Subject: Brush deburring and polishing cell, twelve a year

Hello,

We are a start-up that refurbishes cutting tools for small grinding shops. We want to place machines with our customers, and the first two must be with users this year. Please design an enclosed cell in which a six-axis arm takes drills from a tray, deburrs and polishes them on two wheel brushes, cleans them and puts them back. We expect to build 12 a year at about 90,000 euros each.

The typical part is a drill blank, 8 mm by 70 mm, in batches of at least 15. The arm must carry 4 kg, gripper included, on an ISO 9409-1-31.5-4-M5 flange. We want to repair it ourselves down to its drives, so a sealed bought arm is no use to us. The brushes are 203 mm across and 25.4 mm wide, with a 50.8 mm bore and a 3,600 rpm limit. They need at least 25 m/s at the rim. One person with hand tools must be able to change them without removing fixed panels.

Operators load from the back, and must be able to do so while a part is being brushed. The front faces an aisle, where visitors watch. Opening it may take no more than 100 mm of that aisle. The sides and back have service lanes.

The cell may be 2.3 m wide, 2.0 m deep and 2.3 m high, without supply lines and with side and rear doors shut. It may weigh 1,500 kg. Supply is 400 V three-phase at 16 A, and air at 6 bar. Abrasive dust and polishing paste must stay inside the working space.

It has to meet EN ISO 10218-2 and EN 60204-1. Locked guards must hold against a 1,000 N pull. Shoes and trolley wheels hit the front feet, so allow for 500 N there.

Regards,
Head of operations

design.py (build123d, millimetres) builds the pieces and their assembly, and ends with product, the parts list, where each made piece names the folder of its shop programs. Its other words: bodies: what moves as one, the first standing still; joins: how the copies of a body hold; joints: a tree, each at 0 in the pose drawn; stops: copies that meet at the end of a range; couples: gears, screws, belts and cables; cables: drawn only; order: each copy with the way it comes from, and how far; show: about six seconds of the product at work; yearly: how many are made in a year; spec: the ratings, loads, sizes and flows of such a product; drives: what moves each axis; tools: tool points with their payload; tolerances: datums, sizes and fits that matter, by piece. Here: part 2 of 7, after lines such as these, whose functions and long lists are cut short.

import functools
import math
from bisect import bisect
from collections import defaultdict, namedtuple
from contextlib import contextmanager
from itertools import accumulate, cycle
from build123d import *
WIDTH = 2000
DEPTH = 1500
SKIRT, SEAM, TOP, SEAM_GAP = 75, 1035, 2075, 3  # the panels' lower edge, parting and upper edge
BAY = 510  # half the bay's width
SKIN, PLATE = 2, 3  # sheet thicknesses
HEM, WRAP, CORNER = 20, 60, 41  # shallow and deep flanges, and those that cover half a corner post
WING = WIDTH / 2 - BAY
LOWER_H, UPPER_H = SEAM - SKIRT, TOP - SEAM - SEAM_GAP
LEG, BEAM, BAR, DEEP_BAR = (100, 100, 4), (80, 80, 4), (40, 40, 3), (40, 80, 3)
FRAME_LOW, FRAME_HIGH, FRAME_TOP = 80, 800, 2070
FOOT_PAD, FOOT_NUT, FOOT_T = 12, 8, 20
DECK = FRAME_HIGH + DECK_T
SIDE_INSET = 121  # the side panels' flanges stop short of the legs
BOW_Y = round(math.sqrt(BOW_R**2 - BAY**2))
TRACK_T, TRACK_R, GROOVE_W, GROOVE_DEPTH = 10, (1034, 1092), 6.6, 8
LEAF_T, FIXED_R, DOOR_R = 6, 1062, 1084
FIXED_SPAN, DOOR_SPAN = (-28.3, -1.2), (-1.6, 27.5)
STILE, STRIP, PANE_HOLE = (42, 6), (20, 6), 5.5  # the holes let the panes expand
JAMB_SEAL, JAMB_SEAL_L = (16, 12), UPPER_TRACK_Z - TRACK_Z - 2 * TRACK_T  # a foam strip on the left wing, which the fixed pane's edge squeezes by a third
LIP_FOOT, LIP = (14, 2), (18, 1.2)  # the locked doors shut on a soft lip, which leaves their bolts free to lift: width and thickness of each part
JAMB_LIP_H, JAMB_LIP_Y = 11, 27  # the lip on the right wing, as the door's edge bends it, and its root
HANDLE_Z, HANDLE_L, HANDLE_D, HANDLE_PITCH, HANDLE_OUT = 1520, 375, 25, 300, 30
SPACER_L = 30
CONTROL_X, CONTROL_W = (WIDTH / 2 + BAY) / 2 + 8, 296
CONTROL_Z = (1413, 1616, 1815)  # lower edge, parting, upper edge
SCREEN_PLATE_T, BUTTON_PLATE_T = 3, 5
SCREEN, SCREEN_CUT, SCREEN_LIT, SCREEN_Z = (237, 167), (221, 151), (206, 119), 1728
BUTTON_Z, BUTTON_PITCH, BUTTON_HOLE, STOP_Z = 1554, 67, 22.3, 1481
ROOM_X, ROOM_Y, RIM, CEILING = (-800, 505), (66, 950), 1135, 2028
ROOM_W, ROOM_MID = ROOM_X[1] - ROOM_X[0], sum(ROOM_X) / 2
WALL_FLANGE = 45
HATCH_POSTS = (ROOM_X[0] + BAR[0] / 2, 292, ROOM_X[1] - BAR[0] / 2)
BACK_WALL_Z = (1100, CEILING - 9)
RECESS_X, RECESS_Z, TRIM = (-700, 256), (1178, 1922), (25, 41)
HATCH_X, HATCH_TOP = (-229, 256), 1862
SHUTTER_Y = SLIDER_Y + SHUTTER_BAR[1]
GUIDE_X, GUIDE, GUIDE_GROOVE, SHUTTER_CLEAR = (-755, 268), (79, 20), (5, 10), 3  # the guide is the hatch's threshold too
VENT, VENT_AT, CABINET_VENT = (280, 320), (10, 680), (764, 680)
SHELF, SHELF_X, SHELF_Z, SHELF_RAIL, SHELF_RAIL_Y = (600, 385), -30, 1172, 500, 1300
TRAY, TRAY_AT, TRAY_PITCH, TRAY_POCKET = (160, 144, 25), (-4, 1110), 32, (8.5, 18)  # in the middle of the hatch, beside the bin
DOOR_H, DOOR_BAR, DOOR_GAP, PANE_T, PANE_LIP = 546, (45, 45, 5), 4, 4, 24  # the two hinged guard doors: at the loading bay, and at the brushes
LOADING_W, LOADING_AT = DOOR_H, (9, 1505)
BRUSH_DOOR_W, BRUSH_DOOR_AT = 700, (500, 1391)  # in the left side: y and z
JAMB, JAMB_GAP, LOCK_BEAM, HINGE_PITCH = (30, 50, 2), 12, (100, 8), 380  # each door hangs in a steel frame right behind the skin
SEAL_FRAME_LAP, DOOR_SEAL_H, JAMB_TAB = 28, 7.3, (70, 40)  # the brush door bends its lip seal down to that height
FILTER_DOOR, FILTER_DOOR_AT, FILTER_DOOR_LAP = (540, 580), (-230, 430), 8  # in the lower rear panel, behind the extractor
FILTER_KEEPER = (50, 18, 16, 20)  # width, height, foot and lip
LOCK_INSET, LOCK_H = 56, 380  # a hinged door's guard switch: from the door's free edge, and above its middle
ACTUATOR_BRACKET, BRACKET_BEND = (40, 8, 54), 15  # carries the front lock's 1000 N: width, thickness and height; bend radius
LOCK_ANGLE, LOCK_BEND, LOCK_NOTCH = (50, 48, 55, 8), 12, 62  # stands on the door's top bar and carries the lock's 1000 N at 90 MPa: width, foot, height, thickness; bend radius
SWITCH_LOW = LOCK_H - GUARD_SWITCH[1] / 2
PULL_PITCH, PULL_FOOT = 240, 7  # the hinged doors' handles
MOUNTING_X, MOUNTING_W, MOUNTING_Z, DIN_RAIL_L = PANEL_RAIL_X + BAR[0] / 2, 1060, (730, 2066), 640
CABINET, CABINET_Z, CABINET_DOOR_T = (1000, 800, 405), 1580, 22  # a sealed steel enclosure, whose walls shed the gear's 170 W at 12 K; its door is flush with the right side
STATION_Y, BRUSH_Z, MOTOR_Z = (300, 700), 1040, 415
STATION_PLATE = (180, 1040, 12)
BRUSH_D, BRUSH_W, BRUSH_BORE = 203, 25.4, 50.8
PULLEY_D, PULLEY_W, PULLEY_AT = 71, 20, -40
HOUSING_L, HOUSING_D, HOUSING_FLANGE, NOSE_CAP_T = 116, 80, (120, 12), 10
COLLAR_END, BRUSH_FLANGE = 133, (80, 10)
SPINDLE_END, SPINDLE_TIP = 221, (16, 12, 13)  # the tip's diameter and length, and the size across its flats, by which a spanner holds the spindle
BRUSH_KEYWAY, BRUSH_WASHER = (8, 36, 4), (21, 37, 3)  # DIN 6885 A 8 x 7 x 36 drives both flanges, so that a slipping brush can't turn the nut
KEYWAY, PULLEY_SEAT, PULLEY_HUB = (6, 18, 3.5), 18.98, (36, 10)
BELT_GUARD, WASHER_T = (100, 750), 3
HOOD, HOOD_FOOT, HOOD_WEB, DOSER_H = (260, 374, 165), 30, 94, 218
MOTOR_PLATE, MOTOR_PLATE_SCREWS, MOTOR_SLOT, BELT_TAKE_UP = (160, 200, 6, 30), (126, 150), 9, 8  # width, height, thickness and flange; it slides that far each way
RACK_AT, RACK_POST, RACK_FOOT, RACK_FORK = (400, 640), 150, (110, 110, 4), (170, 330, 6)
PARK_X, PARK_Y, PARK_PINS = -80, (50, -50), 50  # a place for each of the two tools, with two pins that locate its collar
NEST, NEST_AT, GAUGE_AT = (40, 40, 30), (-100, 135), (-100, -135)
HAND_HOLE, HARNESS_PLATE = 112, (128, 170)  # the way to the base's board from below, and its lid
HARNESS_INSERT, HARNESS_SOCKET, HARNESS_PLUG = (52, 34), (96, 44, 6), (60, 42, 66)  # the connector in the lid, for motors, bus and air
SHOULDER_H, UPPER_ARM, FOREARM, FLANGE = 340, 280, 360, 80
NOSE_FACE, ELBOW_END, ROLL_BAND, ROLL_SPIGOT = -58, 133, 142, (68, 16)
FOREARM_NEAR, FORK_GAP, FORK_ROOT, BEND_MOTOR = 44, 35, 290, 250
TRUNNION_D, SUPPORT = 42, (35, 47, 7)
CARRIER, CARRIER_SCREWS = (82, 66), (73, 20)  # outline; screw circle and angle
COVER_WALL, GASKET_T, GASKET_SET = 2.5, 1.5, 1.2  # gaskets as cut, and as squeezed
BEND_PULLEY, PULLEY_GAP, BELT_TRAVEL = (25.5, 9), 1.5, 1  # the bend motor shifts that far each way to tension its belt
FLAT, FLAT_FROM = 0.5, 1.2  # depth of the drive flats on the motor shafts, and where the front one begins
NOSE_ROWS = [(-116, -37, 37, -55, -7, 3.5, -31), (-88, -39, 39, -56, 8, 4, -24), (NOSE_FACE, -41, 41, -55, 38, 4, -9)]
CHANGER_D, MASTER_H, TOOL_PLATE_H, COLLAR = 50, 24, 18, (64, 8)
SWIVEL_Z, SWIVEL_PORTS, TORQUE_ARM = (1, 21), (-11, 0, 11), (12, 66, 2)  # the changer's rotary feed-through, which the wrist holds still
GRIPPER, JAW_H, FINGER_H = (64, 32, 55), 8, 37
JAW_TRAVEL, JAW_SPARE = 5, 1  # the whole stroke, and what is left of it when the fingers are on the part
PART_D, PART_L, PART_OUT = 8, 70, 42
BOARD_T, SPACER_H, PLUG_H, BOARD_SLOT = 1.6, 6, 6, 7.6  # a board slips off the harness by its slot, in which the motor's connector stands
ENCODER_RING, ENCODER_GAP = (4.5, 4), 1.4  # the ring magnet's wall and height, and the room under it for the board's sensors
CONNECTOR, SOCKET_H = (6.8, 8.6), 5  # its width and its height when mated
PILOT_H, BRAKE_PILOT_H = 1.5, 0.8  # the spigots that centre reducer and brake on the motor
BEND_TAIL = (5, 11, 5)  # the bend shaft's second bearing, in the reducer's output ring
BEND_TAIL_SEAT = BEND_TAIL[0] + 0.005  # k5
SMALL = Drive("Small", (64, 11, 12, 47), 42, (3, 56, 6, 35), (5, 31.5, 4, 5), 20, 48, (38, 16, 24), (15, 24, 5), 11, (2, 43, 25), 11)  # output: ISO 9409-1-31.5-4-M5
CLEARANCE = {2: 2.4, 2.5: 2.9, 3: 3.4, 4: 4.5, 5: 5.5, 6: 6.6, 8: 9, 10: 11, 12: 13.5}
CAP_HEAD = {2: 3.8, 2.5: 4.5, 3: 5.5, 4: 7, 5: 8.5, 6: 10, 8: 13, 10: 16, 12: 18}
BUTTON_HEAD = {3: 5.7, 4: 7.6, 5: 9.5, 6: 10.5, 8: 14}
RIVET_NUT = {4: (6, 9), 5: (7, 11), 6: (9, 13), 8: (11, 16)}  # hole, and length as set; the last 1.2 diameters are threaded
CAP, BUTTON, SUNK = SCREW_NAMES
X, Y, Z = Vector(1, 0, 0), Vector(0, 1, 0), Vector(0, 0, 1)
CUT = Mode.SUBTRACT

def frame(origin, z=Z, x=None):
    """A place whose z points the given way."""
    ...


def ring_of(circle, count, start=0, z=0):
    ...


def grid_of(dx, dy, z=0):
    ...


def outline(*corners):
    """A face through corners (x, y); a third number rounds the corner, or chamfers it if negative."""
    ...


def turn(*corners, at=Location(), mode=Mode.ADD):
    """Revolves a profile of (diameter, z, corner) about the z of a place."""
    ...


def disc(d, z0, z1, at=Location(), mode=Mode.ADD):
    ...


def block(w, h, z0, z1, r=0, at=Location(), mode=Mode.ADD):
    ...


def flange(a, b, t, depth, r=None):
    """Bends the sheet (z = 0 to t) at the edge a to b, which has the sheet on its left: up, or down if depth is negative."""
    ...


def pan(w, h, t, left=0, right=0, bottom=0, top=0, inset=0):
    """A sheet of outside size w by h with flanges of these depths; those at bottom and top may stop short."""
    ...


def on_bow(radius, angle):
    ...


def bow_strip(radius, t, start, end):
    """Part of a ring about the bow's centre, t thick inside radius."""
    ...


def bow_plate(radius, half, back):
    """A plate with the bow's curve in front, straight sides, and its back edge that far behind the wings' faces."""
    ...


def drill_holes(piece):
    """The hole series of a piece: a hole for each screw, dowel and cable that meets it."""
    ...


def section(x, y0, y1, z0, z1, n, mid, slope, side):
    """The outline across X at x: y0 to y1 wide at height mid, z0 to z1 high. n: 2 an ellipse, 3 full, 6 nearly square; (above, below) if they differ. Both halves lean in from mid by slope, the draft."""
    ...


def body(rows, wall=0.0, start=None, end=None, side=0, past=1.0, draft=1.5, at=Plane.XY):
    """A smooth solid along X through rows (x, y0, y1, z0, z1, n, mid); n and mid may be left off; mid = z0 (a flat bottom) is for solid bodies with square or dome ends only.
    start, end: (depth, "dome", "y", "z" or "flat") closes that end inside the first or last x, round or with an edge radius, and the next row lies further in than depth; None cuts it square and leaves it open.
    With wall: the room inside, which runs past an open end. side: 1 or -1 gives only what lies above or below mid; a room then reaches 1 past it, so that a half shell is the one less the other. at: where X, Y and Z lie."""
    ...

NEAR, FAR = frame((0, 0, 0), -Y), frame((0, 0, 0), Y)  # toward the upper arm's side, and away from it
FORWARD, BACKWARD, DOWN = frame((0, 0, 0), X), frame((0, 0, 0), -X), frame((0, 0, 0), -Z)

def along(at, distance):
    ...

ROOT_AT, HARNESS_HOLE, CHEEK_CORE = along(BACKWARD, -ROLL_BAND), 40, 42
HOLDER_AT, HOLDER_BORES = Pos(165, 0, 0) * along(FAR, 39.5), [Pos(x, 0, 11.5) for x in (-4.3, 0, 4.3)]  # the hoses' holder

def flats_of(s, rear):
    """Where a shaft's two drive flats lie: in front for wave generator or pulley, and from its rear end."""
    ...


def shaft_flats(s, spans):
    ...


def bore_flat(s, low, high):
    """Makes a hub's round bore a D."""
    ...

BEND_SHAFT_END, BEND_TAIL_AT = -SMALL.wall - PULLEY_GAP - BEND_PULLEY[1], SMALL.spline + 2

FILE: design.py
BEND_FLATS = flats_of(SMALL, (BEND_SHAFT_END - 2, -SMALL.wall - 1))


def rotor_flats(s):
    return flats_of(s, (s.board_z - 1, s.brake_z - 0.2))


def make_bend_shaft():
    low, top, seat, tail = BEND_SHAFT_END, SMALL.spline - 2, SMALL.shaft + 0.01, BEND_TAIL_SEAT
    with BuildPart() as part:
        turn((0, low), (seat, low, -0.5), (seat, 0), (SMALL.shaft + 2.5, 0), (SMALL.shaft + 2.5, 1), (seat, 1), (seat, top, -0.5), (tail + 1.5, top), (tail + 1.5, BEND_TAIL_AT), (tail, BEND_TAIL_AT),
             (tail, BEND_TAIL_AT + BEND_TAIL[2], -0.4), (0, BEND_TAIL_AT + BEND_TAIL[2]))
        shaft_flats(SMALL, BEND_FLATS)
    return part.part


def make_motor_housing(s, piece):
    outside, inside = s.pilot
    pilot = [] if piece == "Bend motor housing" else [(inside, 0), (inside, PILOT_H), (outside, PILOT_H, -0.3), (outside, 0)]
    with BuildPart() as part:
        turn((s.bearing_d - 3, 0), *pilot, (s.d, 0, -0.4), (s.d, -s.wall, -0.4), (s.housing, -s.wall), (s.housing, s.cap_z, -0.5), (s.stator + 0.04, s.cap_z, -0.3), (s.stator + 0.04, -s.wall - 2),
             (s.stator - 3, -s.wall - 2), (s.stator - 3, -s.wall), (s.bearing_seat, -s.wall, -0.4), (s.bearing_seat, -2), (s.bearing_d - 3, -2))
        drill_holes(piece)
    return part.part


def make_motor_cap(s):
    with BuildPart() as part:
        turn((s.bearing_seat, 1.5, -0.4), (s.stator, 1.5, -0.4), (s.stator, 0), (s.housing, 0, -0.3), (s.housing, -s.wall, -0.3), (s.bearing_d + 1, -s.wall), (s.bearing_d + 1, -s.wall - BRAKE_PILOT_H, -0.3), (s.bearing_d - 3, -s.wall - BRAKE_PILOT_H),
             (s.bearing_d - 3, -s.bearing_w - 0.3), (s.bearing_seat, -s.bearing_w - 0.3))
        drill_holes(f"{s.name} motor cap")
    return part.part


def make_rotor_shaft(s):
    seat, low, top = s.shaft + 0.01, s.board_z + 0.8, s.spline - 2
    with BuildPart() as part:
        turn((s.bore, low), (seat, low, -0.4), (seat, s.cap_z), (s.shaft + 2.5, s.cap_z, -0.3), (s.shaft + 2.5, -s.wall, -0.3), (seat, -s.wall), (seat, top, -0.4), (s.bore, top))
        shaft_flats(s, rotor_flats(s))
    return part.part


def make_cable_tube(s):
    with BuildPart() as part:
        disc(s.tube, s.board_z - BOARD_T - 2, s.out - 3)
        disc(s.tube - 2, s.board_z - BOARD_T - 2, s.out - 3, mode=CUT)
    return part.part


def make_board_spacer(s):
    with BuildPart() as part:
        disc(s.board - 0.6, 0, SPACER_H)
        disc(s.board - 4.6, 0, SPACER_H, mode=CUT)
        boss = (s.board - s.board_circle) / 2 + s.tie_m
        for at in ring_of(s.board - 2 - boss, 3):
            block(boss, 3 * s.tie_m, 0, SPACER_H, 0.5, at)
        for at in ring_of(s.tie_circle, 3, 30):  # over the heads of the brake's screws
            disc(CAP_HEAD[s.tie_m] + 1, SPACER_H - s.tie_m - 0.5, SPACER_H, at, CUT)
        drill_holes(f"{s.name} board spacer")
    return part.part


def make_encoder_board(s):
    with BuildPart() as part:
        disc(s.board, 0, BOARD_T)
        disc(s.tube + 2, 0, BOARD_T, mode=CUT)
        block(s.board, BOARD_SLOT, 0, BOARD_T, at=Pos(-s.board / 2, 0), mode=CUT)
        drill_holes(f"{s.name} encoder board")
    return part.part


def make_tool_collar():
    with BuildPart() as part:
        turn((0, 0), (COLLAR[0], 0, -0.8), (COLLAR[0], COLLAR[1], -0.8), (0, COLLAR[1]))
        drill_holes("Tool collar")
    return part.part


FINGER_FACE, FINGER_W, FINGER_FOOT, FINGER_BLADE = 2, 14, (27, 6), 10
FINGER_VEE, VEE_ROOT = PART_D / 2 * math.sqrt(2), 2  # a 90 degree groove that centres the part; its root is rounded for hardening


def make_finger():
    with BuildPart() as part:
        side = outline((FINGER_FACE, 0), (FINGER_FOOT[0], 0), FINGER_FOOT, (FINGER_BLADE, FINGER_FOOT[1], 3.5), (FINGER_BLADE, FINGER_H, -3), (FINGER_FACE, FINGER_H))
        extrude(Plane.XZ * side, FINGER_W / 2, both=True)
        extrude(outline((FINGER_VEE, 0), (0, FINGER_VEE), (0, -FINGER_VEE)), FINGER_H, mode=CUT)
        block(FINGER_VEE + 0.4, VEE_ROOT, 0, FINGER_H, VEE_ROOT / 2, Pos(FINGER_VEE / 2 + 0.2, 0), CUT)
        drill_holes("Finger")
    return part.part


# ---------------------------------------------------------------- The arm's covers
CAP_SEAT = 4  # thickness under the cover screws' heads


def make_round_cap(size, piece):
    d, h, circle, _ = size
    with BuildPart() as part:
        turn((0, 0), (d, 0), (d - 0.5 * h, 0.8 * h, 0.75 * h), (0.4 * d, h, d / 2), (0, h))
        with BuildPart(mode=CUT):
            w = COVER_WALL
            turn((0, 0), (d - 2 * w, 0), (d - 0.5 * h - 1.6 * w, 0.8 * h - w, 0.75 * h - w), (0.4 * d, h - w, d / 2), (0, h - w))
            for at in ring_of(circle, 4, 45):
                disc(12, 0, h, at, CUT)
        for at in ring_of(circle, 4, 45):
            disc(8, CAP_SEAT, h, at, CUT)
        drill_holes(piece)
    return part.part


def make_gasket(size, piece):
    with BuildPart() as part:
        disc(size[0], 0, GASKET_T)
        disc(size[3], 0, GASKET_T, mode=CUT)
        drill_holes(piece)
    return part.part


NOSE_FLAT = along(BACKWARD, -NOSE_FACE)
NOSE_SCREWS = [NOSE_FLAT * Pos(y, z) for y in (-29, 29) for z in (-20, 38)]


def make_nose_gasket():
    with BuildPart() as part:
        extrude(NOSE_FLAT.inverse() * Face(section(*NOSE_ROWS[-1], 0, 0)), GASKET_T, dir=Z)
        block(45, 66, 0, GASKET_T, 2, Pos(0, 12.5), CUT)
        drill_holes("Nose gasket")
    return part.part


def make_nose_cover():
    with BuildPart() as part:
        add(body(NOSE_ROWS, start=(18, "flat"), draft=0))
        with BuildPart(mode=CUT):
            add(body(NOSE_ROWS, COVER_WALL, start=(18, "flat"), draft=0))
            for at in NOSE_SCREWS:
                disc(12, -2, 70, at, CUT)
        for at in NOSE_SCREWS:
            disc(8, CAP_SEAT, 70, at, CUT)
        drill_holes("Nose cover")
    return part.part


# Side covers of the forearm, drawn as (along the forearm, across it): outline, room, height, edge radius, screws
BELT_COVER = ([(204, -37.5, 26), (405.5, -38, 37.5), (405.5, 38, 37.5), (204, 37.5, 26)], [(207.5, -34, 22.5), (402, -34.5, 34), (402, 34.5, 34), (207.5, 34, 22.5)], 21, 8, [(210.5, -12), (210.5, 12), (303, -31), (303, 31)])
COVER_END_SCREW = Pos(FOREARM + CARRIER_SCREWS[0] / 2, 0, SMALL.wall - GASKET_SET)  # the belt cover's fifth screw passes through the bend carrier
SIDE_COVER = ([(200, -33, 14), (338, -38, 2), (310, 38, 2), (200, 33, 14)], [(202.5, -30.6, 11.5), (334.5, -35.3, 1), (308.2, 35.4, 1), (202.5, 30.6, 11.5)], 10, 4, [(210, -22), (210, 22), (300, -29), (282, 29)])
WRIST_COVER = ([(339, -38, 2), (404, -38, 37), (404, 38, 37), (311, 38, 2)], [(340.8, -35.5, 1), (401.5, -35.5, 34.5), (401.5, 35.5, 34.5), (314.5, 35.5, 1)], 10, 4, [(326, 28), (350, -31), (391, 8)])


def side_cover(size, piece):
    rim, room, h, edge, screws = size
    with BuildPart() as part:
        extrude(outline(*[(x, y, max(r, edge + 1)) for x, y, r in rim]), h)
        fillet(part.edges().group_by(Axis.Z)[-1], edge)
        with BuildPart(mode=CUT) as hollow:
            extrude(outline(*[(x, y, max(r, edge - 1)) for x, y, r in room]), h - COVER_WALL)
            fillet(hollow.edges().group_by(Axis.Z)[-1], edge - COVER_WALL)
            for at in screws:
                disc(12, 0, h, Pos(*at), CUT)
        for at in screws:
            disc(6.5, CAP_SEAT, h, Pos(*at), CUT)
        drill_holes(piece)
    return part.part


def make_belt_cover():
    h, edge = BELT_COVER[2:4]
    with BuildPart() as part:
        add(side_cover(BELT_COVER, "Belt cover"))
        top = h - COVER_END_SCREW.position.Z
        turn((0, 0), (11, 0), (11, top - edge / 2), (9, top - 1.5), (0, top - 1.5), at=COVER_END_SCREW)
        disc(6.5, CAP_SEAT, top, COVER_END_SCREW, CUT)
        drill_holes("Belt cover")
    return part.part


def make_belt_gasket():
    rim, room, _, _, screws = BELT_COVER
    with BuildPart() as part:
        extrude(outline(*rim), GASKET_T)
        with BuildPart(mode=CUT):
            extrude(outline(*room), GASKET_T)
            for at in screws:
                disc(12, 0, GASKET_T, Pos(*at), CUT)
        drill_holes("Belt gasket")
    return part.part


def make_side_gasket():
    """One gasket under side cover and wrist cover; the joint between the two is closed with sealant."""
    (near_low, *_, near_high), (wrist_low, far_low, far_high, wrist_high) = SIDE_COVER[0], WRIST_COVER[0]
    with BuildPart() as part:
        extrude(outline(near_low, wrist_low[:2], far_low, far_high, wrist_high[:2], near_high), GASKET_T)
        for x, d in ((BEND_MOTOR, HARNESS_HOLE + 6), (FOREARM, SUPPORT[1] + 2)):
            disc(d, 0, GASKET_T, Pos(x, 0), CUT)
        drill_holes("Side gasket")
    return part.part


def make_side_cover():
    with BuildPart() as part:
        add(side_cover(SIDE_COVER, "Side cover"))
        block(24, 10, 0, 6.5, at=Pos(324, 0), mode=CUT)  # the harness passes on to the wrist
    return part.part


def make_wrist_cover():
    h = WRIST_COVER[2]
    with BuildPart() as part:
        add(side_cover(WRIST_COVER, "Wrist cover"))
        turn((0, h - 1), (56, h - 1), (50, h + 3, 4), (0, h + 4), at=Pos(FOREARM + 1, 0))
        disc(44, h - 3, h + 0.5, Pos(FOREARM + 1, 0), CUT)
        block(24, 10, 0, 6.5, at=Pos(324, 0), mode=CUT)
    return part.part


# ---------------------------------------------------------------- Bought parts of the arm
def sleeve(bore, d, z0, z1, edge=0.0):
    with BuildPart() as part:
        turn((bore, z0, -edge), (d, z0, -edge), (d, z1, -edge), (bore, z1, -edge))
    return part.part


def make_inner_ring(bore, d, w):
    return sleeve(bore, bore + 0.32 * (d - bore), 0, w, 0.3)


def make_outer_ring(bore, d, w):
    return sleeve(bore + 0.32 * (d - bore) + 0.1, d, 0, w, 0.3)


def make_stator(s):
    top, low, inside = -s.wall - 2, -s.wall - 2 - s.stack, s.rotor + 1
    with BuildPart() as part:
        turn((inside, top), (s.stator, top, -0.3), (s.stator, low + 3), (s.stator - 2, low + 3), (s.stator - 2, low, 1), (inside + 2, low, 1), (inside + 2, low + 3), (inside, low + 3))
        for at in ring_of((s.stator + inside) / 2, 12, 15):
            block((s.stator - inside) / 2, 1, low, low + 3, at=at, mode=CUT)
    return part.part


def make_rotor(s):
    return sleeve(s.shaft + 2.54, s.rotor, s.cap_z + 5, -s.wall - 2)


def make_brake(s):
    low = -s.brake_h
    with BuildPart() as part:
        turn((s.shaft + 6, -1), (s.bearing_d + 1.05, -1), (s.bearing_d + 1.05, 0), (s.brake_d, 0, -0.3), (s.brake_d, low, -0.3), (s.shaft + 6, low), (s.shaft + 6, -4.6), (2 * s.lead_r - 4, -4.6), (2 * s.lead_r - 4, -2), (s.shaft + 6, -2))
        drill_holes(f"{s.name} brake")
    return part.part


def make_brake_disc(s):
    with BuildPart() as part:
        turn((s.hub_bore, -0.5), (s.shaft + 5, -0.5), (s.shaft + 5, -2.1), (2 * s.lead_r - 5, -2.1), (2 * s.lead_r - 5, -4.5), (s.shaft + 5, -4.5), (s.shaft + 5, -9), (s.hub_bore, -9))
        bore_flat(s, -9, -0.5)
    return part.part


def make_lead_bush(s):
    return sleeve(s.lead_d, s.lead_d + 0.95, 0, s.wall + 1.5)


def make_motor_socket():
    with BuildPart() as part:
        block(CONNECTOR[0], CONNECTOR[0], 0, SOCKET_H, 0.4)
        extrude(Pos(0, 0, 1.5) * outline((-2.6, -2.6), (2.6, -2.6), (2.6, 2.6, -1.4), (-2.6, 2.6)), SOCKET_H, mode=CUT)  # the cut corner is its key
    return part.part


def make_motor_plug():
    with BuildPart() as part:
        block(CONNECTOR[0], CONNECTOR[0], SOCKET_H, CONNECTOR[1], 0.4)
        extrude(Pos(0, 0, 1.6) * outline((-2.55, -2.55), (2.55, -2.55), (2.55, 2.55, -1.4), (-2.55, 2.55)), SOCKET_H - 1.6)
    return part.part


def make_encoder_ring(s):
    low = s.board_z + ENCODER_GAP
    return sleeve(s.shaft + 0.05, s.shaft + 2 * ENCODER_RING[0], low, low + ENCODER_RING[1])


def make_circular_spline(s):
    with BuildPart() as part:
        turn((s.flex + 0.2, PILOT_H + 0.2), (s.pilot[0] + 0.02, PILOT_H + 0.2), (s.pilot[0] + 0.02, 0, -0.3), (s.d, 0, -0.3), (s.d, s.spline), (s.flex + 4, s.spline), (s.flex + 4, 0.6 * s.spline), (s.flex + 0.2, 0.6 * s.spline))
        drill_holes(f"{s.name} circular spline")
    return part.part


def make_flexspline(s):
    top = s.spline + 1
    with BuildPart() as part:
        turn((s.flex - 2, 0.5), (s.flex, 0.5), (s.flex, top), (s.bore, top), (s.bore, top - 1.5), (s.flex - 2, top - 1.5))
    return part.part


def make_wave_generator(s):
    top, rim = s.spline - 2, 0.6 * s.spline
    with BuildPart() as part:
        turn((s.hub_bore, 1), (s.flex - 2.2, 1), (s.flex - 2.2, rim), (s.shaft + 8, rim), (s.shaft + 8, top), (s.hub_bore, top))
        bore_flat(s, FLAT_FROM + 0.3, top)
    return part.part


def make_fixed_race(s):
    top = s.spline + s.race_h
    with BuildPart() as part:
        turn((s.race_d + 0.1, s.spline), (s.d, s.spline), (s.d, top, -0.3), (s.race_d + 0.1, top))
        for at in ring_of(s.fix_circle, s.fix_count, 180 / s.fix_count):
            disc(CAP_HEAD[s.fix_m] + 0.6, top - s.fix_m - 0.5, top, at, CUT)
        drill_holes(f"{s.name} fixed race")
    return part.part


def make_output_ring(s):
    low, lip = s.spline + 1, s.out - 3
    with BuildPart() as part:
        turn((s.tube + 0.08, low), (s.race_d, low), (s.race_d, lip - 3), (s.race_d - 4, lip - 3), (s.race_d - 4, lip), (s.race_d, lip), (s.race_d, s.out, -0.3), (s.recess, s.out), (s.recess, lip), (s.tube + 0.08, lip))
        drill_holes(f"{s.name} output ring")
    return part.part


def make_lip_seal(s):
    lip = s.out - 3
    with BuildPart() as part:
        turn((s.race_d - 4, lip - 3), (s.race_d - 2, lip - 3), (s.race_d + 0.1, lip - 1), (s.race_d + 0.1, lip), (s.race_d - 4, lip))
    return part.part


def make_bend_pulley(rim):
    """rim: how far its flanges stand out."""
    d, w = BEND_PULLEY
    with BuildPart() as part:
        turn((SMALL.hub_bore, 0), (d, 0, -0.3), (d, w, -0.3), (SMALL.hub_bore, w))
        if rim:
            for z in (0, w - 1):
                turn((d - 2, z), (d + 2 * rim, z), (d + 2 * rim, z + 1), (d - 2, z + 1))
        bore_flat(SMALL, 0, w)
    return part.part


def make_belt(span, d, t, w):
    with BuildPart() as part:
        block(span + d + 2 * t, d + 2 * t, 0, w, d / 2 + t, Pos(span / 2, 0))
        block(span + d, d, 0, w, d / 2, Pos(span / 2, 0), CUT)
    return part.part


def make_changer_master():
    with BuildPart() as part:
        turn((0, -2.5), (SMALL.recess - 0.04, -2.5, -0.5), (SMALL.recess - 0.04, 0), (CHANGER_D, 0, -1), (CHANGER_D, MASTER_H, -1), (20, MASTER_H), (20, MASTER_H + 4.1), (21, MASTER_H + 4.6),
             (21, MASTER_H + 6), (18, MASTER_H + 9), (0, MASTER_H + 9))  # the pilot, with its ring of locking balls
        for at in ring_of(SMALL.out_circle, SMALL.out_count, 45):
            disc(9.2, MASTER_H - 6, MASTER_H, at, CUT)
        drill_holes("Changer master")
    return part.part


def make_swivel_ring():
    with BuildPart() as part:
        block(34, 12, SWIVEL_Z[0] + 3, SWIVEL_Z[1] - 3, 2, Pos(0, SMALL.d / 2 - 2))
        turn(*[(d, SWIVEL_Z[k], -0.5) for d, k in ((CHANGER_D + 0.1, 0), (SMALL.d, 0), (SMALL.d, 1), (CHANGER_D + 0.1, 1))])
        disc(CHANGER_D + 0.1, *SWIVEL_Z, mode=CUT)
        drill_holes("Swivel ring")
    return part.part


def make_hose_holder():
    with BuildPart() as part:
        turn((0, -7), (4, -7, -0.5), (4, 0), (10, 0), (10, 8), (0, 8))
        block(17, 12, 7.5, 15.5, 2)
        for at in HOLDER_BORES:
            disc(4.05, -6, 6, at * FAR, CUT)
    return part.part


def make_sensor_socket():
    with BuildPart() as part:
        turn((0, -4), (5, -4), (5, 0), (8, 0, -0.5), (8, 4), (6.5, 4), (6.5, 17, -1), (0, 17))
    return part.part


def make_changer_plate():
    with BuildPart() as part:
        turn((20.04, 0), (CHANGER_D, 0, -1), (CHANGER_D, TOOL_PLATE_H, -1), (0, TOOL_PLATE_H), (0, 10), (22, 10), (22, 5), (20.04, 4))
        block(26, 12, 2, TOOL_PLATE_H - 2, 2, Pos(0, CHANGER_D / 2 + 2))  # air and signal pass-through
        drill_holes("Changer plate")
    return part.part


def make_gripper():
    w, d, h = GRIPPER
    with BuildPart() as part:
        block(w, d, 0, h, 3)
        for side in (1, -1):
            block(22 + JAW_TRAVEL, 14.1, h - 8, h, at=Pos(side * (14 - JAW_SPARE + JAW_TRAVEL / 2), 0), mode=CUT)
            disc(7.6, 12, h, Pos(side * 15, side * 11.5), CUT)
        drill_holes("Gripper")
    return part.part


def make_jaw():
    with BuildPart() as part:
        block(22, 14, -JAW_H - 8, 0, at=Pos(14, 0))
        drill_holes("Jaw")
    return part.part


def make_drill_blank():
    with BuildPart() as part:
        turn((0, 0), (PART_D, 0, -0.5), (PART_D, PART_L - 1.5), (0, PART_L))
    return part.part


def make_push_fitting():
    with BuildPart() as part:
        turn((2.5, -4), (5, -4), (5, 0), (9, 0, -0.5), (9, 14), (9.6, 14), (9.6, 17, -0.5), (4, 17), (4, 4), (2.5, 4))
    return part.part


UNION_INSIDE, UNION_SOCKETS = 6.5, (4.5, 7)  # how far it reaches in, and where the inner and the outer hose end


def make_bulkhead_union():
    """A push-in socket at each end; its barrel is screwed into the wall."""
    low, (inner, outer) = -UNION_INSIDE, UNION_SOCKETS
    with BuildPart() as part:
        with BuildSketch():
            RegularPolygon(5.5, 6, major_radius=False)
        extrude(amount=5)
        turn((0, low), (7.5, low, -0.3), (7.5, -5), (9, -5, -0.4), (9, 15), (9.6, 15), (9.6, 18, -0.5), (0, 18))
        turn((0, low), (4, low), (4, inner), (2.5, inner), (2.5, outer), (4, outer), (4, 18), (0, 18), mode=CUT)
    return part.part


def make_gripper_valve():
    with BuildPart() as part:
        block(42, 16, 0, 15, 1)
        block(16, 12, 15, 30, 1)
        drill_holes("Gripper valve")
    return part.part


# ---------------------------------------------------------------- Frame
def make_tube(size, length, piece):
    """A length of hollow section along z."""
    w, h, wall = size
    with BuildPart() as part:
        block(w, h, 0, length, 1.5 * wall)
        block(w - 2 * wall, h - 2 * wall, 0, length, 0.5 * wall, mode=CUT)
        drill_holes(piece)
    return part.part


def make_pipe(size, piece):
    d, wall, length = size
    with BuildPart() as part:
        disc(d, 0, length)
        disc(d - 2 * wall, 0, length, mode=CUT)
        drill_holes(piece)
    return part.part


def make_plate(w, h, t, r, piece):
    """A flat plate or bar with its hole series."""
    with BuildPart() as part:
        block(w, h, 0, t, r)
        drill_holes(piece)
    return part.part


def make_disc(d, t, piece):
    with BuildPart() as part:
        disc(d, 0, t)
        drill_holes(piece)
    return part.part

# ---------------------------------------------------------------- Panels; z points into the cell
def make_lower_wing(side, piece):
    with BuildPart() as part:
        pan(WING, LOWER_H, SKIN, *(CORNER, WRAP)[::side], HEM, HEM)
        drill_holes(piece)
    return part.part


def make_upper_wing(side, piece):
    with BuildPart() as part:
        pan(WING, UPPER_H, SKIN, *(CORNER, WRAP)[::side], HEM, WRAP)
        if side > 0:
            x, middle = BAY + WING / 2 - CONTROL_X, TOP - UPPER_H / 2
            block(SCREEN_CUT[0] + 14, SCREEN_CUT[1] + 6, 0, SKIN, 5, Pos(x, SCREEN_Z - middle), CUT)
            block(CONTROL_W - 52, BUTTON_Z - STOP_Z + 50, 0, SKIN, 5, Pos(x, (BUTTON_Z + STOP_Z) / 2 - middle), CUT)
        drill_holes(piece)
    return part.part


def door_opening(width, at):
    """A guard door's opening, and the notch that its lock angle passes; at has y up and x toward the lock."""
    block(width + 2 * DOOR_GAP, DOOR_H + 2 * DOOR_GAP, -SKIN, SKIN, 3, at, CUT)
    block(LOCK_NOTCH, 80, -SKIN, SKIN, 3, at * Pos(width / 2 - LOCK_INSET, SWITCH_LOW - 39), CUT)


def make_side_panel(height, piece):
    with BuildPart() as part:
        pan(DEPTH - 2 * (CORNER + SKIN), height, SKIN, 0, 0, HEM, HEM, SIDE_INSET)
        if piece == "Cabinet panel":  # the window is wider on the side of the door's hinges
            block(CABINET[0] + 30, CABINET[1] + 8, 0, SKIN, 3, Pos(-11, CABINET_Z - TOP + UPPER_H / 2), CUT)
        if piece == "Upper side panel":
            door_opening(BRUSH_DOOR_W, Pos(BRUSH_DOOR_AT[0] - DEPTH / 2, BRUSH_DOOR_AT[1] - TOP + UPPER_H / 2))
        drill_holes(piece)
    return part.part


def make_rear_panel(height, piece):
    with BuildPart() as part:
        pan(WIDTH, height, SKIN, CORNER, CORNER, HEM, WRAP if height == UPPER_H else HEM)
        if height == UPPER_H:
            door_opening(LOADING_W, Pos(LOADING_AT[0], LOADING_AT[1] - TOP + UPPER_H / 2))
        else:
            block(*[size - 2 * FILTER_DOOR_LAP for size in FILTER_DOOR], 0, SKIN, 5, Pos(FILTER_DOOR_AT[0], FILTER_DOOR_AT[1] - SKIRT - LOWER_H / 2), CUT)
        drill_holes(piece)
    return part.part


def make_vented_sheet(w, h, middle, vents, piece):
    """Ceiling and roof: a sheet with the openings of its vents. The ceiling's hem laps the rear wall."""
    with BuildPart() as part:
        if piece == "Ceiling":
            pan(w, h, SKIN, top=-HEM, inset=WALL_FLANGE + 1)
        else:
            block(w, h, 0, SKIN, 2)
        for x, y in vents:
            block(VENT[0] - 44, VENT[1] - 44, 0, SKIN, 8, Pos(x - middle[0], y - middle[1]), CUT)
        drill_holes(piece)
    return part.part


def make_vent_grille():
    with BuildPart() as part:
        block(*VENT, 0, SKIN, 4)
        with BuildSketch():
            with GridLocations(118, 14, 2, 19):
                SlotOverall(108, 6)
        extrude(amount=SKIN, mode=CUT)
        drill_holes("Vent grille")
    return part.part


# ---------------------------------------------------------------- Bow front, built about the bow's centre
def make_rolled(radius, t, span, height, piece):
    with BuildPart() as part:
        extrude(bow_strip(radius, t, *span), height, dir=Z)
        drill_holes(piece)
    return part.part


def make_rib(radius, half, back, piece):
    with BuildPart() as part:
        extrude(bow_plate(radius - SKIN, half, back), PLATE, dir=Z)
        drill_holes(piece)
    return part.part


def make_angle(w, leg, depth, t, piece, r=None):
    """A bracket with one bend: a leg along -y from the corner, and a flange up z."""
    bend = -t - (r or t)
    with BuildPart() as part:
        extrude(outline((-w / 2, -leg, t), (w / 2, -leg, t), (w / 2, bend), (-w / 2, bend)), t)
        flange((w / 2, bend), (-w / 2, bend), t, depth, r)
        drill_holes(piece)
    return part.part


def make_filter_keeper():
    """A Z: its foot is welded inside the panel, and the latch's tongue turns behind its other flange."""
    w, h, foot, lip = FILTER_KEEPER
    half = h / 2 - 2 * SKIN
    with BuildPart() as part:
        block(w, 2 * half, 0, SKIN)
        flange((w / 2, half), (-w / 2, half), SKIN, foot)
        flange((-w / 2, -half), (w / 2, -half), SKIN, -lip)
    return part.part


def grooves(side):
    """Centre radius, start and end of the two grooves; the leaves stop against their round ends."""
    inside = math.degrees(1.1 / DOOR_R)
    spans = ((FIXED_R, FIXED_SPAN), (DOOR_R, (-DOOR_SPAN[1], DOOR_SPAN[1])))
    return [(r - LEAF_T / 2, *sorted((side * (a + inside), side * (b - inside)))) for r, (a, b) in spans]


def make_track(side, piece):
    """The lower track (side 1), or its mirror image, which hangs under the header."""
    inner, outer = TRACK_R
    with BuildPart() as part:
        extrude(bow_strip(outer, outer - inner, -30, 30), TRACK_T, dir=Z)
        block(2 * BAY - 4, 400, 0, TRACK_T, at=Pos(0, WRAP - BOW_Y - 200), mode=Mode.INTERSECT)
        for radius, start, end in grooves(side):
            extrude(Pos(0, 0, TRACK_T) * bow_strip(radius + GROOVE_W / 2, GROOVE_W, start, end), GROOVE_DEPTH, dir=-Z, mode=CUT)
            for angle in (start, end):
                disc(GROOVE_W, TRACK_T - GROOVE_DEPTH, TRACK_T, Pos(on_bow(radius, angle)), CUT)
        drill_holes(piece)
    return part.part


def make_bar(section, length, piece):
    with BuildPart() as part:
        block(*section, 0, length)
        drill_holes(piece)
    return part.part


def make_actuator_bracket():
    """Reaches from the door's inner face to under the guard switch."""
    half, (t, height) = ACTUATOR_BRACKET[0] / 2, ACTUATOR_BRACKET[1:]
    bend = -t - BRACKET_BEND
    with BuildPart() as part:
        extrude(outline((half, bend), (-half, bend), (-half, -30, 8), (-62, -58, 8), (-52, -90, 10), (half, -46, 10)), t)
        flange((half, bend), (-half, bend), t, height, BRACKET_BEND)
        drill_holes("Actuator bracket")
    return part.part


def make_bow_hook():
    """Drawn in the cell's y, and upward from the rib that it stands on."""
    nose, end = ROOM_Y[0] - 7, ROOM_Y[0] - 1
    with BuildPart() as part:
        extrude(outline((-30, 0), (nose, 0, 1), (nose, -12, 2), (end, -12, 2), (end, 20, 5), (-30, 12, 3)), PLATE)
    return part.part


def make_spacer():
    with BuildPart() as part:
        turn((CLEARANCE[6], 0), (16, 0, -0.5), (16, SPACER_L, -0.5), (CLEARANCE[6], SPACER_L))
    return part.part


# ---------------------------------------------------------------- Control station
def make_screen_plate():
    h = CONTROL_Z[2] - CONTROL_Z[1] - 1
    with BuildPart() as part:
        block(CONTROL_W - 2, h, 0, SCREEN_PLATE_T, 3)
        block(*SCREEN_CUT, 0, SCREEN_PLATE_T, 1.5, Pos(0, SCREEN_Z - CONTROL_Z[2] + h / 2), CUT)
        drill_holes("Screen plate")
    return part.part


def make_button_plate():
    w, h = CONTROL_W / 2, (CONTROL_Z[1] - CONTROL_Z[0] - 1) / 2
    with BuildPart() as part:
        extrude(outline((-w, -h, 10), (w, -h, 10), (w, h, 3), (-w, h, 3)), BUTTON_PLATE_T)
        drill_holes("Button plate")
    return part.part


# ---------------------------------------------------------------- Chamber and hatch
SEALANT = 2  # the joint between tub and walls takes up the frame's tolerance, and is filled with silicone
TUB_W, TUB_H, ROOM_H = ROOM_Y[1] + SKIN - ROOM_Y[0], RIM - DECK - SEALANT, CEILING - RIM
SERVICE = (BRUSH_DOOR_W - 2 * SEAL_FRAME_LAP, DOOR_H - 2 * SEAL_FRAME_LAP)  # the clear way from the brush door into the chamber
SLEEVE_L = WIDTH / 2 + ROOM_X[0] - 2 * SKIN - JAMB[1] - PLATE


def make_tub():
    with BuildPart() as part:
        pan(ROOM_W, TUB_W, SKIN, bottom=TUB_H, top=TUB_H)
        drill_holes("Tub")
    return part.part


def make_side_wall(side, piece):
    """The right wall (side 1) or the left one, with flanges to the rear wall, the ceiling and the bay post."""
    front = -WALL_FLANGE if side > 0 else SKIN - ROOM_X[0] - BAY
    with BuildPart() as part:
        pan(ROOM_Y[1] - ROOM_Y[0], ROOM_H, SKIN, *(WALL_FLANGE, front)[::side], top=WALL_FLANGE)
        if side < 0:
            block(*SERVICE, 0, SKIN, SKIN, Pos(BRUSH_DOOR_AT[0] - sum(ROOM_Y) / 2, BRUSH_DOOR_AT[1] - (RIM + CEILING) / 2), CUT)
        drill_holes(piece)
    return part.part


def make_lock_beam(width, piece):
    return make_plate(width + 2 * JAMB_GAP, *LOCK_BEAM, 0, piece)


def make_sleeve_half():
    """Two of these, welded at two corners, line the way to the brush door."""
    return make_angle(SLEEVE_L, SERVICE[0] + SKIN, SERVICE[1] + SKIN, SKIN, "Sleeve half")


def make_seal_frame():
    with BuildPart() as part:
        block(BRUSH_DOOR_W + 2 * (JAMB_GAP + JAMB[0]), DOOR_H, 0, PLATE, 3)
        block(*SERVICE, 0, PLATE, SKIN, mode=CUT)
    return part.part


def lip_section(height):
    """The doors' seal, with its lip bent down to that height. Its foot lies along x from the lip's root."""
    (w, t), (length, lip) = LIP_FOOT, LIP
    slope = math.asin((height - t) / length)
    reach = length * math.cos(slope)
    return outline((0, 0), (w, 0), (w, t), (lip / math.sin(slope), t), (reach + lip * math.sin(slope), height - lip * math.cos(slope)), (reach, height), (0, t))


def make_jamb_lip():
    with BuildPart() as part:
        extrude(lip_section(JAMB_LIP_H), JAMB_SEAL_L, dir=Z)
    return part.part


def make_door_seal():
    """A frame with mitred corners, whose lip leans outward."""
    w, h = [size + 6 for size in SERVICE]
    with BuildPart() as part:
        path = Wire.make_polygon([(w / 2, 0), (w / 2, h / 2), (-w / 2, h / 2), (-w / 2, -h / 2), (w / 2, -h / 2)])
        sweep(Pos(w / 2, 0) * (Plane.XZ * lip_section(DOOR_SEAL_H)), path, transition=Transition.RIGHT)
    return part.part


def make_framed_sheet(xs, zs, t, window_xs, window_zs, piece):
    """An upright sheet with a window, drawn in the cell's x and z."""
    with BuildPart() as part:
        block(xs[1] - xs[0], zs[1] - zs[0], 0, t, 2, Pos(sum(xs) / 2, sum(zs) / 2))
        block(window_xs[1] - window_xs[0], window_zs[1] - window_zs[0], 0, t, 3, Pos(sum(window_xs) / 2, sum(window_zs) / 2), CUT)
        drill_holes(piece)
    return part.part


def make_rear_wall():
    return make_framed_sheet((ROOM_X[0] - SKIN, ROOM_X[1] + SKIN), (RIM, CEILING), SKIN, RECESS_X, RECESS_Z, "Rear wall")


def make_back_wall():
    return make_framed_sheet((ROOM_X[0], HATCH_POSTS[1] + BAR[0] / 2), BACK_WALL_Z, PLATE, HATCH_X, (RECESS_Z[0], HATCH_TOP), "Back wall")


def make_hatch_trim():
    (x0, x1), (z0, z1), (side, head) = RECESS_X, RECESS_Z, TRIM
    with BuildPart() as part:
        extrude(outline((x0 - side, z0), (x0, z0), (x0, z1, 3), (x1, z1, 3), (x1, z0), (x1 + side, z0), (x1 + side, z1 + head, 3), (x0 - side, z1 + head, 3)), PLATE)
        drill_holes("Hatch trim")
    return part.part


GUIDE_L, GUIDE_Y = GUIDE_X[1] - GUIDE_X[0], ROOM_Y[1] + SKIN + GUIDE[0] / 2
GROOVE_Y = SHUTTER_Y + PLATE / 2 - GUIDE_Y


def make_shutter_guide():
    with BuildPart() as part:
        block(GUIDE_L, GUIDE[0], 0, GUIDE[1])
        block(GUIDE_L, GUIDE_GROOVE[0], GUIDE[1] - GUIDE_GROOVE[1], GUIDE[1], at=Pos(0, GROOVE_Y), mode=CUT)
        drill_holes("Shutter guide")
    return part.part


def make_shelf():
    with BuildPart() as part:
        pan(*SHELF, PLATE, left=50, right=50, top=50)
        drill_holes("Shelf")
    return part.part


TRAY_GRID = [(TRAY_PITCH * (i - 2), TRAY_PITCH * (j - 1.5)) for j in range(4) for i in range(5)]


def make_tray():
    with BuildPart() as part:
        block(*TRAY[:2], 0, TRAY[2], 8)
        drill_holes("Tray")
    return part.part


def make_door_bar(length, piece):
    w, h, wall = DOOR_BAR
    with BuildPart() as part:
        block(w, h, -length / 2, length / 2)
        block(w - 2 * wall, h - 2 * wall, -length / 2, length / 2, mode=CUT)
        for end in (1, -1):
            split(bisect_by=Plane((0, 0, end * (length - w) / 2), z_dir=(-1, 0, -end)))
        drill_holes(piece)
    return part.part


def make_pane(width, piece):
    """A guard door's pane, y downward: its lips stop on the panel, and its ear covers the lock's notch."""
    w, h, top = width / 2, DOOR_H / 2 + PANE_LIP / 2, -SWITCH_LOW - 6
    left, right = [w - LOCK_INSET + side * (LOCK_NOTCH / 2 + 5) for side in (-1, 1)]
    with BuildPart() as part:
        extrude(outline((-w, h, 4), (-w, -h, 4), (left, -h, 6), (left, top, 4), (right, top, 4), (right, -h, 6), (w + PANE_LIP, -h, 4), (w + PANE_LIP, h, 4)), PANE_T)
        drill_holes(piece)
    return part.part


def make_mounting_plate():
    with BuildPart() as part:
        pan(MOUNTING_W, MOUNTING_Z[1] - MOUNTING_Z[0], PLATE, left=25, right=25)
        drill_holes("Mounting plate")
    return part.part


# ---------------------------------------------------------------- Brush stations; z runs along the spindle toward the brush
NOSE_BEARING, TAIL_BEARING = (25, 52, 15), (20, 47, 14)
NOSE_SEAT = HOUSING_L - 2 * NOSE_BEARING[2]
SPINDLE_THREADS = [(20, 2.5, SPINDLE_END - SPINDLE_TIP[1], 179), (25, 1.5, NOSE_SEAT - 11, NOSE_SEAT - 1.5)]  # size, pitch, from, to
KEYWAYS = [(KEYWAY, PULLEY_AT + 2, 9.5), (BRUSH_KEYWAY, COLLAR_END + 2, 12.5)]  # size, start, the shaft's radius
TIP_FLATS, FLANGE_KEYWAY = (SPINDLE_END - SPINDLE_TIP[1] + 1, SPINDLE_END + 1), (BRUSH_KEYWAY[0] + 0.04, 15.8)
STATION_MIDDLE = FRAME_LOW + STATION_PLATE[1] / 2


def make_station_plate():
    with BuildPart() as part:
        block(*STATION_PLATE[:2], -STATION_PLATE[2], 0, 10)
        motor, opening = Pos(0, MOTOR_Z - STATION_MIDDLE), PULLEY_HUB[0] + 8
        for at, w in ((motor, opening), *[(motor * p, MOTOR_SLOT) for p in grid_of(*MOTOR_PLATE_SCREWS)]):
            block(w, w + 2 * BELT_TAKE_UP, -STATION_PLATE[2], 0, w / 2, at, CUT)
        drill_holes("Station plate")
    return part.part


def make_motor_plate():
    """It takes the IEC 80 B14 spigot, and the jack screw bears on its flange."""
    w, h, t, depth = MOTOR_PLATE
    with BuildPart() as part:
        extrude(outline((-w / 2, -h / 2, 10), (w / 2, -h / 2, 10), (w / 2, h / 2 - 2 * t), (-w / 2, h / 2 - 2 * t)), t)
        flange((w / 2, h / 2 - 2 * t), (-w / 2, h / 2 - 2 * t), t, depth)
        disc(80.3, 0, t, mode=CUT)
        drill_holes("Motor plate")
    return part.part


def make_spindle_housing():
    flange_d, flange_t = HOUSING_FLANGE
    with BuildPart() as part:
        turn((TAIL_BEARING[1], -8, -0.8), (60, -8, -1), (60, 0), (flange_d, 0, -1), (flange_d, flange_t, -1), (HOUSING_D, flange_t), (HOUSING_D, HOUSING_L, -1), (NOSE_BEARING[1], HOUSING_L, -0.8),
             (NOSE_BEARING[1], NOSE_SEAT), (TAIL_BEARING[1], NOSE_SEAT, -0.5))
        drill_holes("Spindle housing")
    return part.part


def make_spindle_shaft():
    tip, thread_end = SPINDLE_TIP[0], SPINDLE_END - SPINDLE_TIP[1]
    with BuildPart() as part:
        turn((0, PULLEY_AT), (PULLEY_SEAT, PULLEY_AT, -0.8), (PULLEY_SEAT, -2), (20.01, -2, -0.3), (20.01, TAIL_BEARING[2]), (22.5, TAIL_BEARING[2]), (22.5, NOSE_SEAT - 11), (25, NOSE_SEAT - 11, -1), (25, NOSE_SEAT - 1.5),
             (22.8, NOSE_SEAT - 1.5), (22.8, NOSE_SEAT + 2.5), (25.01, NOSE_SEAT + 2.5), (25.01, HOUSING_L), (32, HOUSING_L, -0.3), (32, COLLAR_END, -1), (24.98, COLLAR_END), (24.98, 174, -0.5),
             (16.5, 174), (16.5, 179), (20, 179), (20, thread_end, -1.6), (tip, thread_end), (tip, SPINDLE_END, -0.8), (0, SPINDLE_END))
        for (width, length, depth), start, radius in KEYWAYS:
            block(length, width, radius - depth, radius + 0.5, width / 2, frame((0, 0, start + length / 2), X, Z), CUT)
        for side in (1, -1):
            block(4, tip, *TIP_FLATS, at=Pos(side * (SPINDLE_TIP[2] / 2 + 2), 0), mode=CUT)
    return part.part


def make_nose_cap():
    with BuildPart() as part:
        turn((42, 0), (HOUSING_D, 0, -0.5), (HOUSING_D, NOSE_CAP_T, -1), (45, NOSE_CAP_T, -0.5), (45, 3), (42, 3))
        drill_holes("Nose cap")
    return part.part


def make_brush_flange():
    d, t = BRUSH_FLANGE
    with BuildPart() as part:
        turn((25, 0, -0.5), (d - 24, 0), (d, t - 4), (d, t, -0.5), (BRUSH_BORE - 0.1, t), (BRUSH_BORE - 0.1, t + 10, -1), (25, t + 10, -0.5))
        block(FLANGE_KEYWAY[1], FLANGE_KEYWAY[0], 0, t + 10, 0, Pos(FLANGE_KEYWAY[1] / 2, 0), CUT)
    return part.part


def make_hood():
    w, h, depth = HOOD
    with BuildPart() as part:
        pan(w, h, SKIN, left=depth, right=depth)
        block(w - 40, 2 * (h - HOOD_WEB), 0, SKIN, 10, Pos(0, h / 2), CUT)
        flange((-w / 2 + 20, -h / 2), (w / 2 - 20, -h / 2), SKIN, -HOOD_FOOT)
        drill_holes("Hood")
    return part.part


def make_belt_guard():
    with BuildPart() as part:
        pan(*BELT_GUARD, SKIN, *[SPACER_L + SKIN] * 4)
        drill_holes("Belt guard")
    return part.part


def make_harness_plate():
    with BuildPart() as part:
        add(make_plate(*HARNESS_PLATE, SKIN, 8, "Harness plate"))
        block(HARNESS_INSERT[0] + 1, HARNESS_INSERT[1] + 1, 0, SKIN, 3, mode=CUT)
    return part.part


def make_rack_fork():
    w, h, t = RACK_FORK
    with BuildPart() as part:
        block(w, h, 0, t, 10, Pos(30 - w / 2, 0))
        for y in PARK_Y:
            block(2 * 66, GRIPPER[1] + 2, 0, t, 4, Pos(PARK_X, y), CUT)  # open in front, and long enough for the gripper's hose
        drill_holes("Rack fork")
    return part.part


def make_nest():
    with BuildPart() as part:
        block(*NEST[:2], 0, NEST[2], 5)
        drill_holes("Nest")
    return part.part


# ---------------------------------------------------------------- Bought parts of the cell
def make_screw(kind, m, length):
    with BuildPart() as part:
        shank = [(0, -length), (m, -length, -0.12 * m)]
        if kind == CAP:
            turn(*shank, (m, 0), (CAP_HEAD[m], 0), (CAP_HEAD[m], m, -0.1 * m), (0, m))
        elif kind == BUTTON:
            turn(*shank, (m, 0), (BUTTON_HEAD[m], 0), (BUTTON_HEAD[m], 0.1 * m), (0.75 * BUTTON_HEAD[m], 0.38 * m), (0.8 * m, 0.55 * m), (0, 0.55 * m))
        else:
            turn(*shank, (m, -0.62 * m), (2.24 * m, 0), (0, 0))
        top, key = {CAP: (m, 0.8 * m), BUTTON: (0.55 * m, 0.6 * m), SUNK: (0, 0.6 * m)}[kind]
        with BuildSketch(Plane.XY.offset(top)):
            RegularPolygon(key / 2, 6, major_radius=False)
        extrude(amount=-0.4 * m, mode=CUT)
    return part.part


def make_nut(m, flats, h, collar=0):
    with BuildPart() as part:
        with BuildSketch():
            RegularPolygon(flats / 2, 6, major_radius=False)
        extrude(amount=h)
        if collar:
            turn((0, h), (0.94 * flats, h), (0.8 * flats, h + collar), (0, h + collar))
        disc(m, 0, h + collar, mode=CUT)
    return part.part


def make_rivet_nut(m):
    d, length = RIVET_NUT[m]
    with BuildPart() as part:  # the flush head and the bulge behind the wall are left off
        turn((m + 0.6, 0), (d, 0), (d, -length, -0.3), (m, -length), (m, 1.2 * m - length), (m + 0.6, 1.2 * m - length))
    return part.part


def make_set_screw(m, length):
    with BuildPart() as part:
        turn((0, -length), (m, -length, -0.12 * m), (m, 0), (0, 0))
        with BuildSketch():
            RegularPolygon(m / 4, 6, major_radius=False)
        extrude(amount=-0.6 * m, mode=CUT)
    return part.part


def make_pin(d, length):
    with BuildPart() as part:
        turn((0, 0), (d, 0, -0.1 * d), (d, length, -0.1 * d), (0, length))
    return part.part


def make_stud(m, length):
    with BuildPart() as part:  # a clinch stud; its head sinks flush into the sheet and is left off
        turn((0, 0), (m, 0), (m, length, -0.12 * m), (0, length))
    return part.part


def make_box(size, r, piece):
    """A bought unit in a plain case."""
    with BuildPart() as part:
        block(*size[:2], 0, size[2], r)
        drill_holes(piece)
    return part.part


def make_footed_case(size, piece):
    """A bought unit with a mounting flange at each end, a front panel and cooling slots."""
    w, d, h = size
    with BuildPart() as part:
        block(w, d, 0, h, 4)
        block(w - 10, d + 50, 0, 3, 4)
        block(0.6 * w, 0.3 * d, h, h + 3, 2, Pos(0, 0.25 * d))
        for k in range(5):
            block(0.7 * w, 0.03 * d, h - 2, h, 0, Pos(0, -0.1 * d - 0.07 * d * k), CUT)
        drill_holes(piece)
    return part.part


def make_levelling_foot():
    with BuildPart() as part:
        turn((0, 0), (80, 0), (80, 6), (40, FOOT_PAD - 1), (16, FOOT_PAD - 1), (16, 70, -1.5), (0, 70))
    return part.part


def make_latch():
    with BuildPart() as part:
        turn((14.1, -23.9), (22, -23.9), (22, 0), (28, 0), (28, 4, 1.5), (18.1, 4), (18.1, -2), (14.1, -2))
        block(20, 20, -24, -21, at=Pos(8.5, 8.5), mode=CUT)  # a quarter turn for the insert's lug
    return part.part


def make_latch_insert():
    with BuildPart() as part:
        turn((0, -24), (14, -24), (14, -2), (18, -2), (18, 4, -0.5), (0, 4))
        block(10, 3, -24, -21.1, at=Pos(5, 0))
        block(9, 9, -27.8, -24)
        block(3, 12, 1, 4, mode=CUT)
        drill_holes("Latch insert")
    return part.part


def make_latch_cam():
    with BuildPart() as part:
        block(19, 37, -28, -24, 6, Pos(0, 9))
        block(9.05, 9.05, -28, -24, mode=CUT)
    return part.part


def make_handle():
    with BuildPart() as part:
        turn((0, -HANDLE_L / 2), (HANDLE_D, -HANDLE_L / 2, -1.5), (HANDLE_D, HANDLE_L / 2, -1.5), (0, HANDLE_L / 2), at=frame((0, 0, HANDLE_OUT), Y))
        for at in grid_of(0, HANDLE_PITCH):
            disc(16, 0, HANDLE_OUT, at)
        drill_holes("Handle")
    return part.part


def make_pull():
    with BuildPart() as part:
        block(20, PULL_PITCH - 24, 0, 45, 6)
        block(20, PULL_PITCH + 20, 0, PULL_FOOT, 6)
        block(20, PULL_PITCH - 56, 0, 33, mode=CUT)
        drill_holes("Pull")
    return part.part


KNOB_STUD = SPACER_L + LEAF_T + STILE[1] + 10


def make_knob():
    with BuildPart() as part:
        turn((0, -KNOB_STUD), (6, -KNOB_STUD, -0.7), (6, 0), (22, 0, 1), (22, 30, 4), (0, 30))
    return part.part


def make_touch_panel():
    with BuildPart() as part:
        block(*SCREEN, 0, 6, 3)
        block(SCREEN_CUT[0] - 0.6, SCREEN_CUT[1] - 0.6, -42, 0, 2)
        block(SCREEN_LIT[0] + 2.4, SCREEN_LIT[1] + 2.4, 5, 6, at=Pos(0, -11), mode=CUT)
        drill_holes("Touch panel")
    return part.part


def make_display():
    with BuildPart() as part:
        block(*SCREEN_LIT, 5, 6, at=Pos(0, -11))
    return part.part


def make_button():
    with BuildPart() as part:
        turn((0, -45), (20, -45), (20, -16), (22, -16), (22, 0), (31, 0), (30, 9, 1.5), (22, 9), (22, 3), (0, 3))
    return part.part


def make_lens():
    with BuildPart() as part:
        turn((0, 3), (21.8, 3), (21.8, 10, 1.5), (0, 10))
    return part.part


def make_usb_socket():
    with BuildPart() as part:
        turn((0, -30), (22, -30), (22, 0), (29, 0), (28, 4, 1), (18, 4), (18, 1), (0, 1))
        block(5.5, 13, -10, 1, mode=CUT)
    return part.part
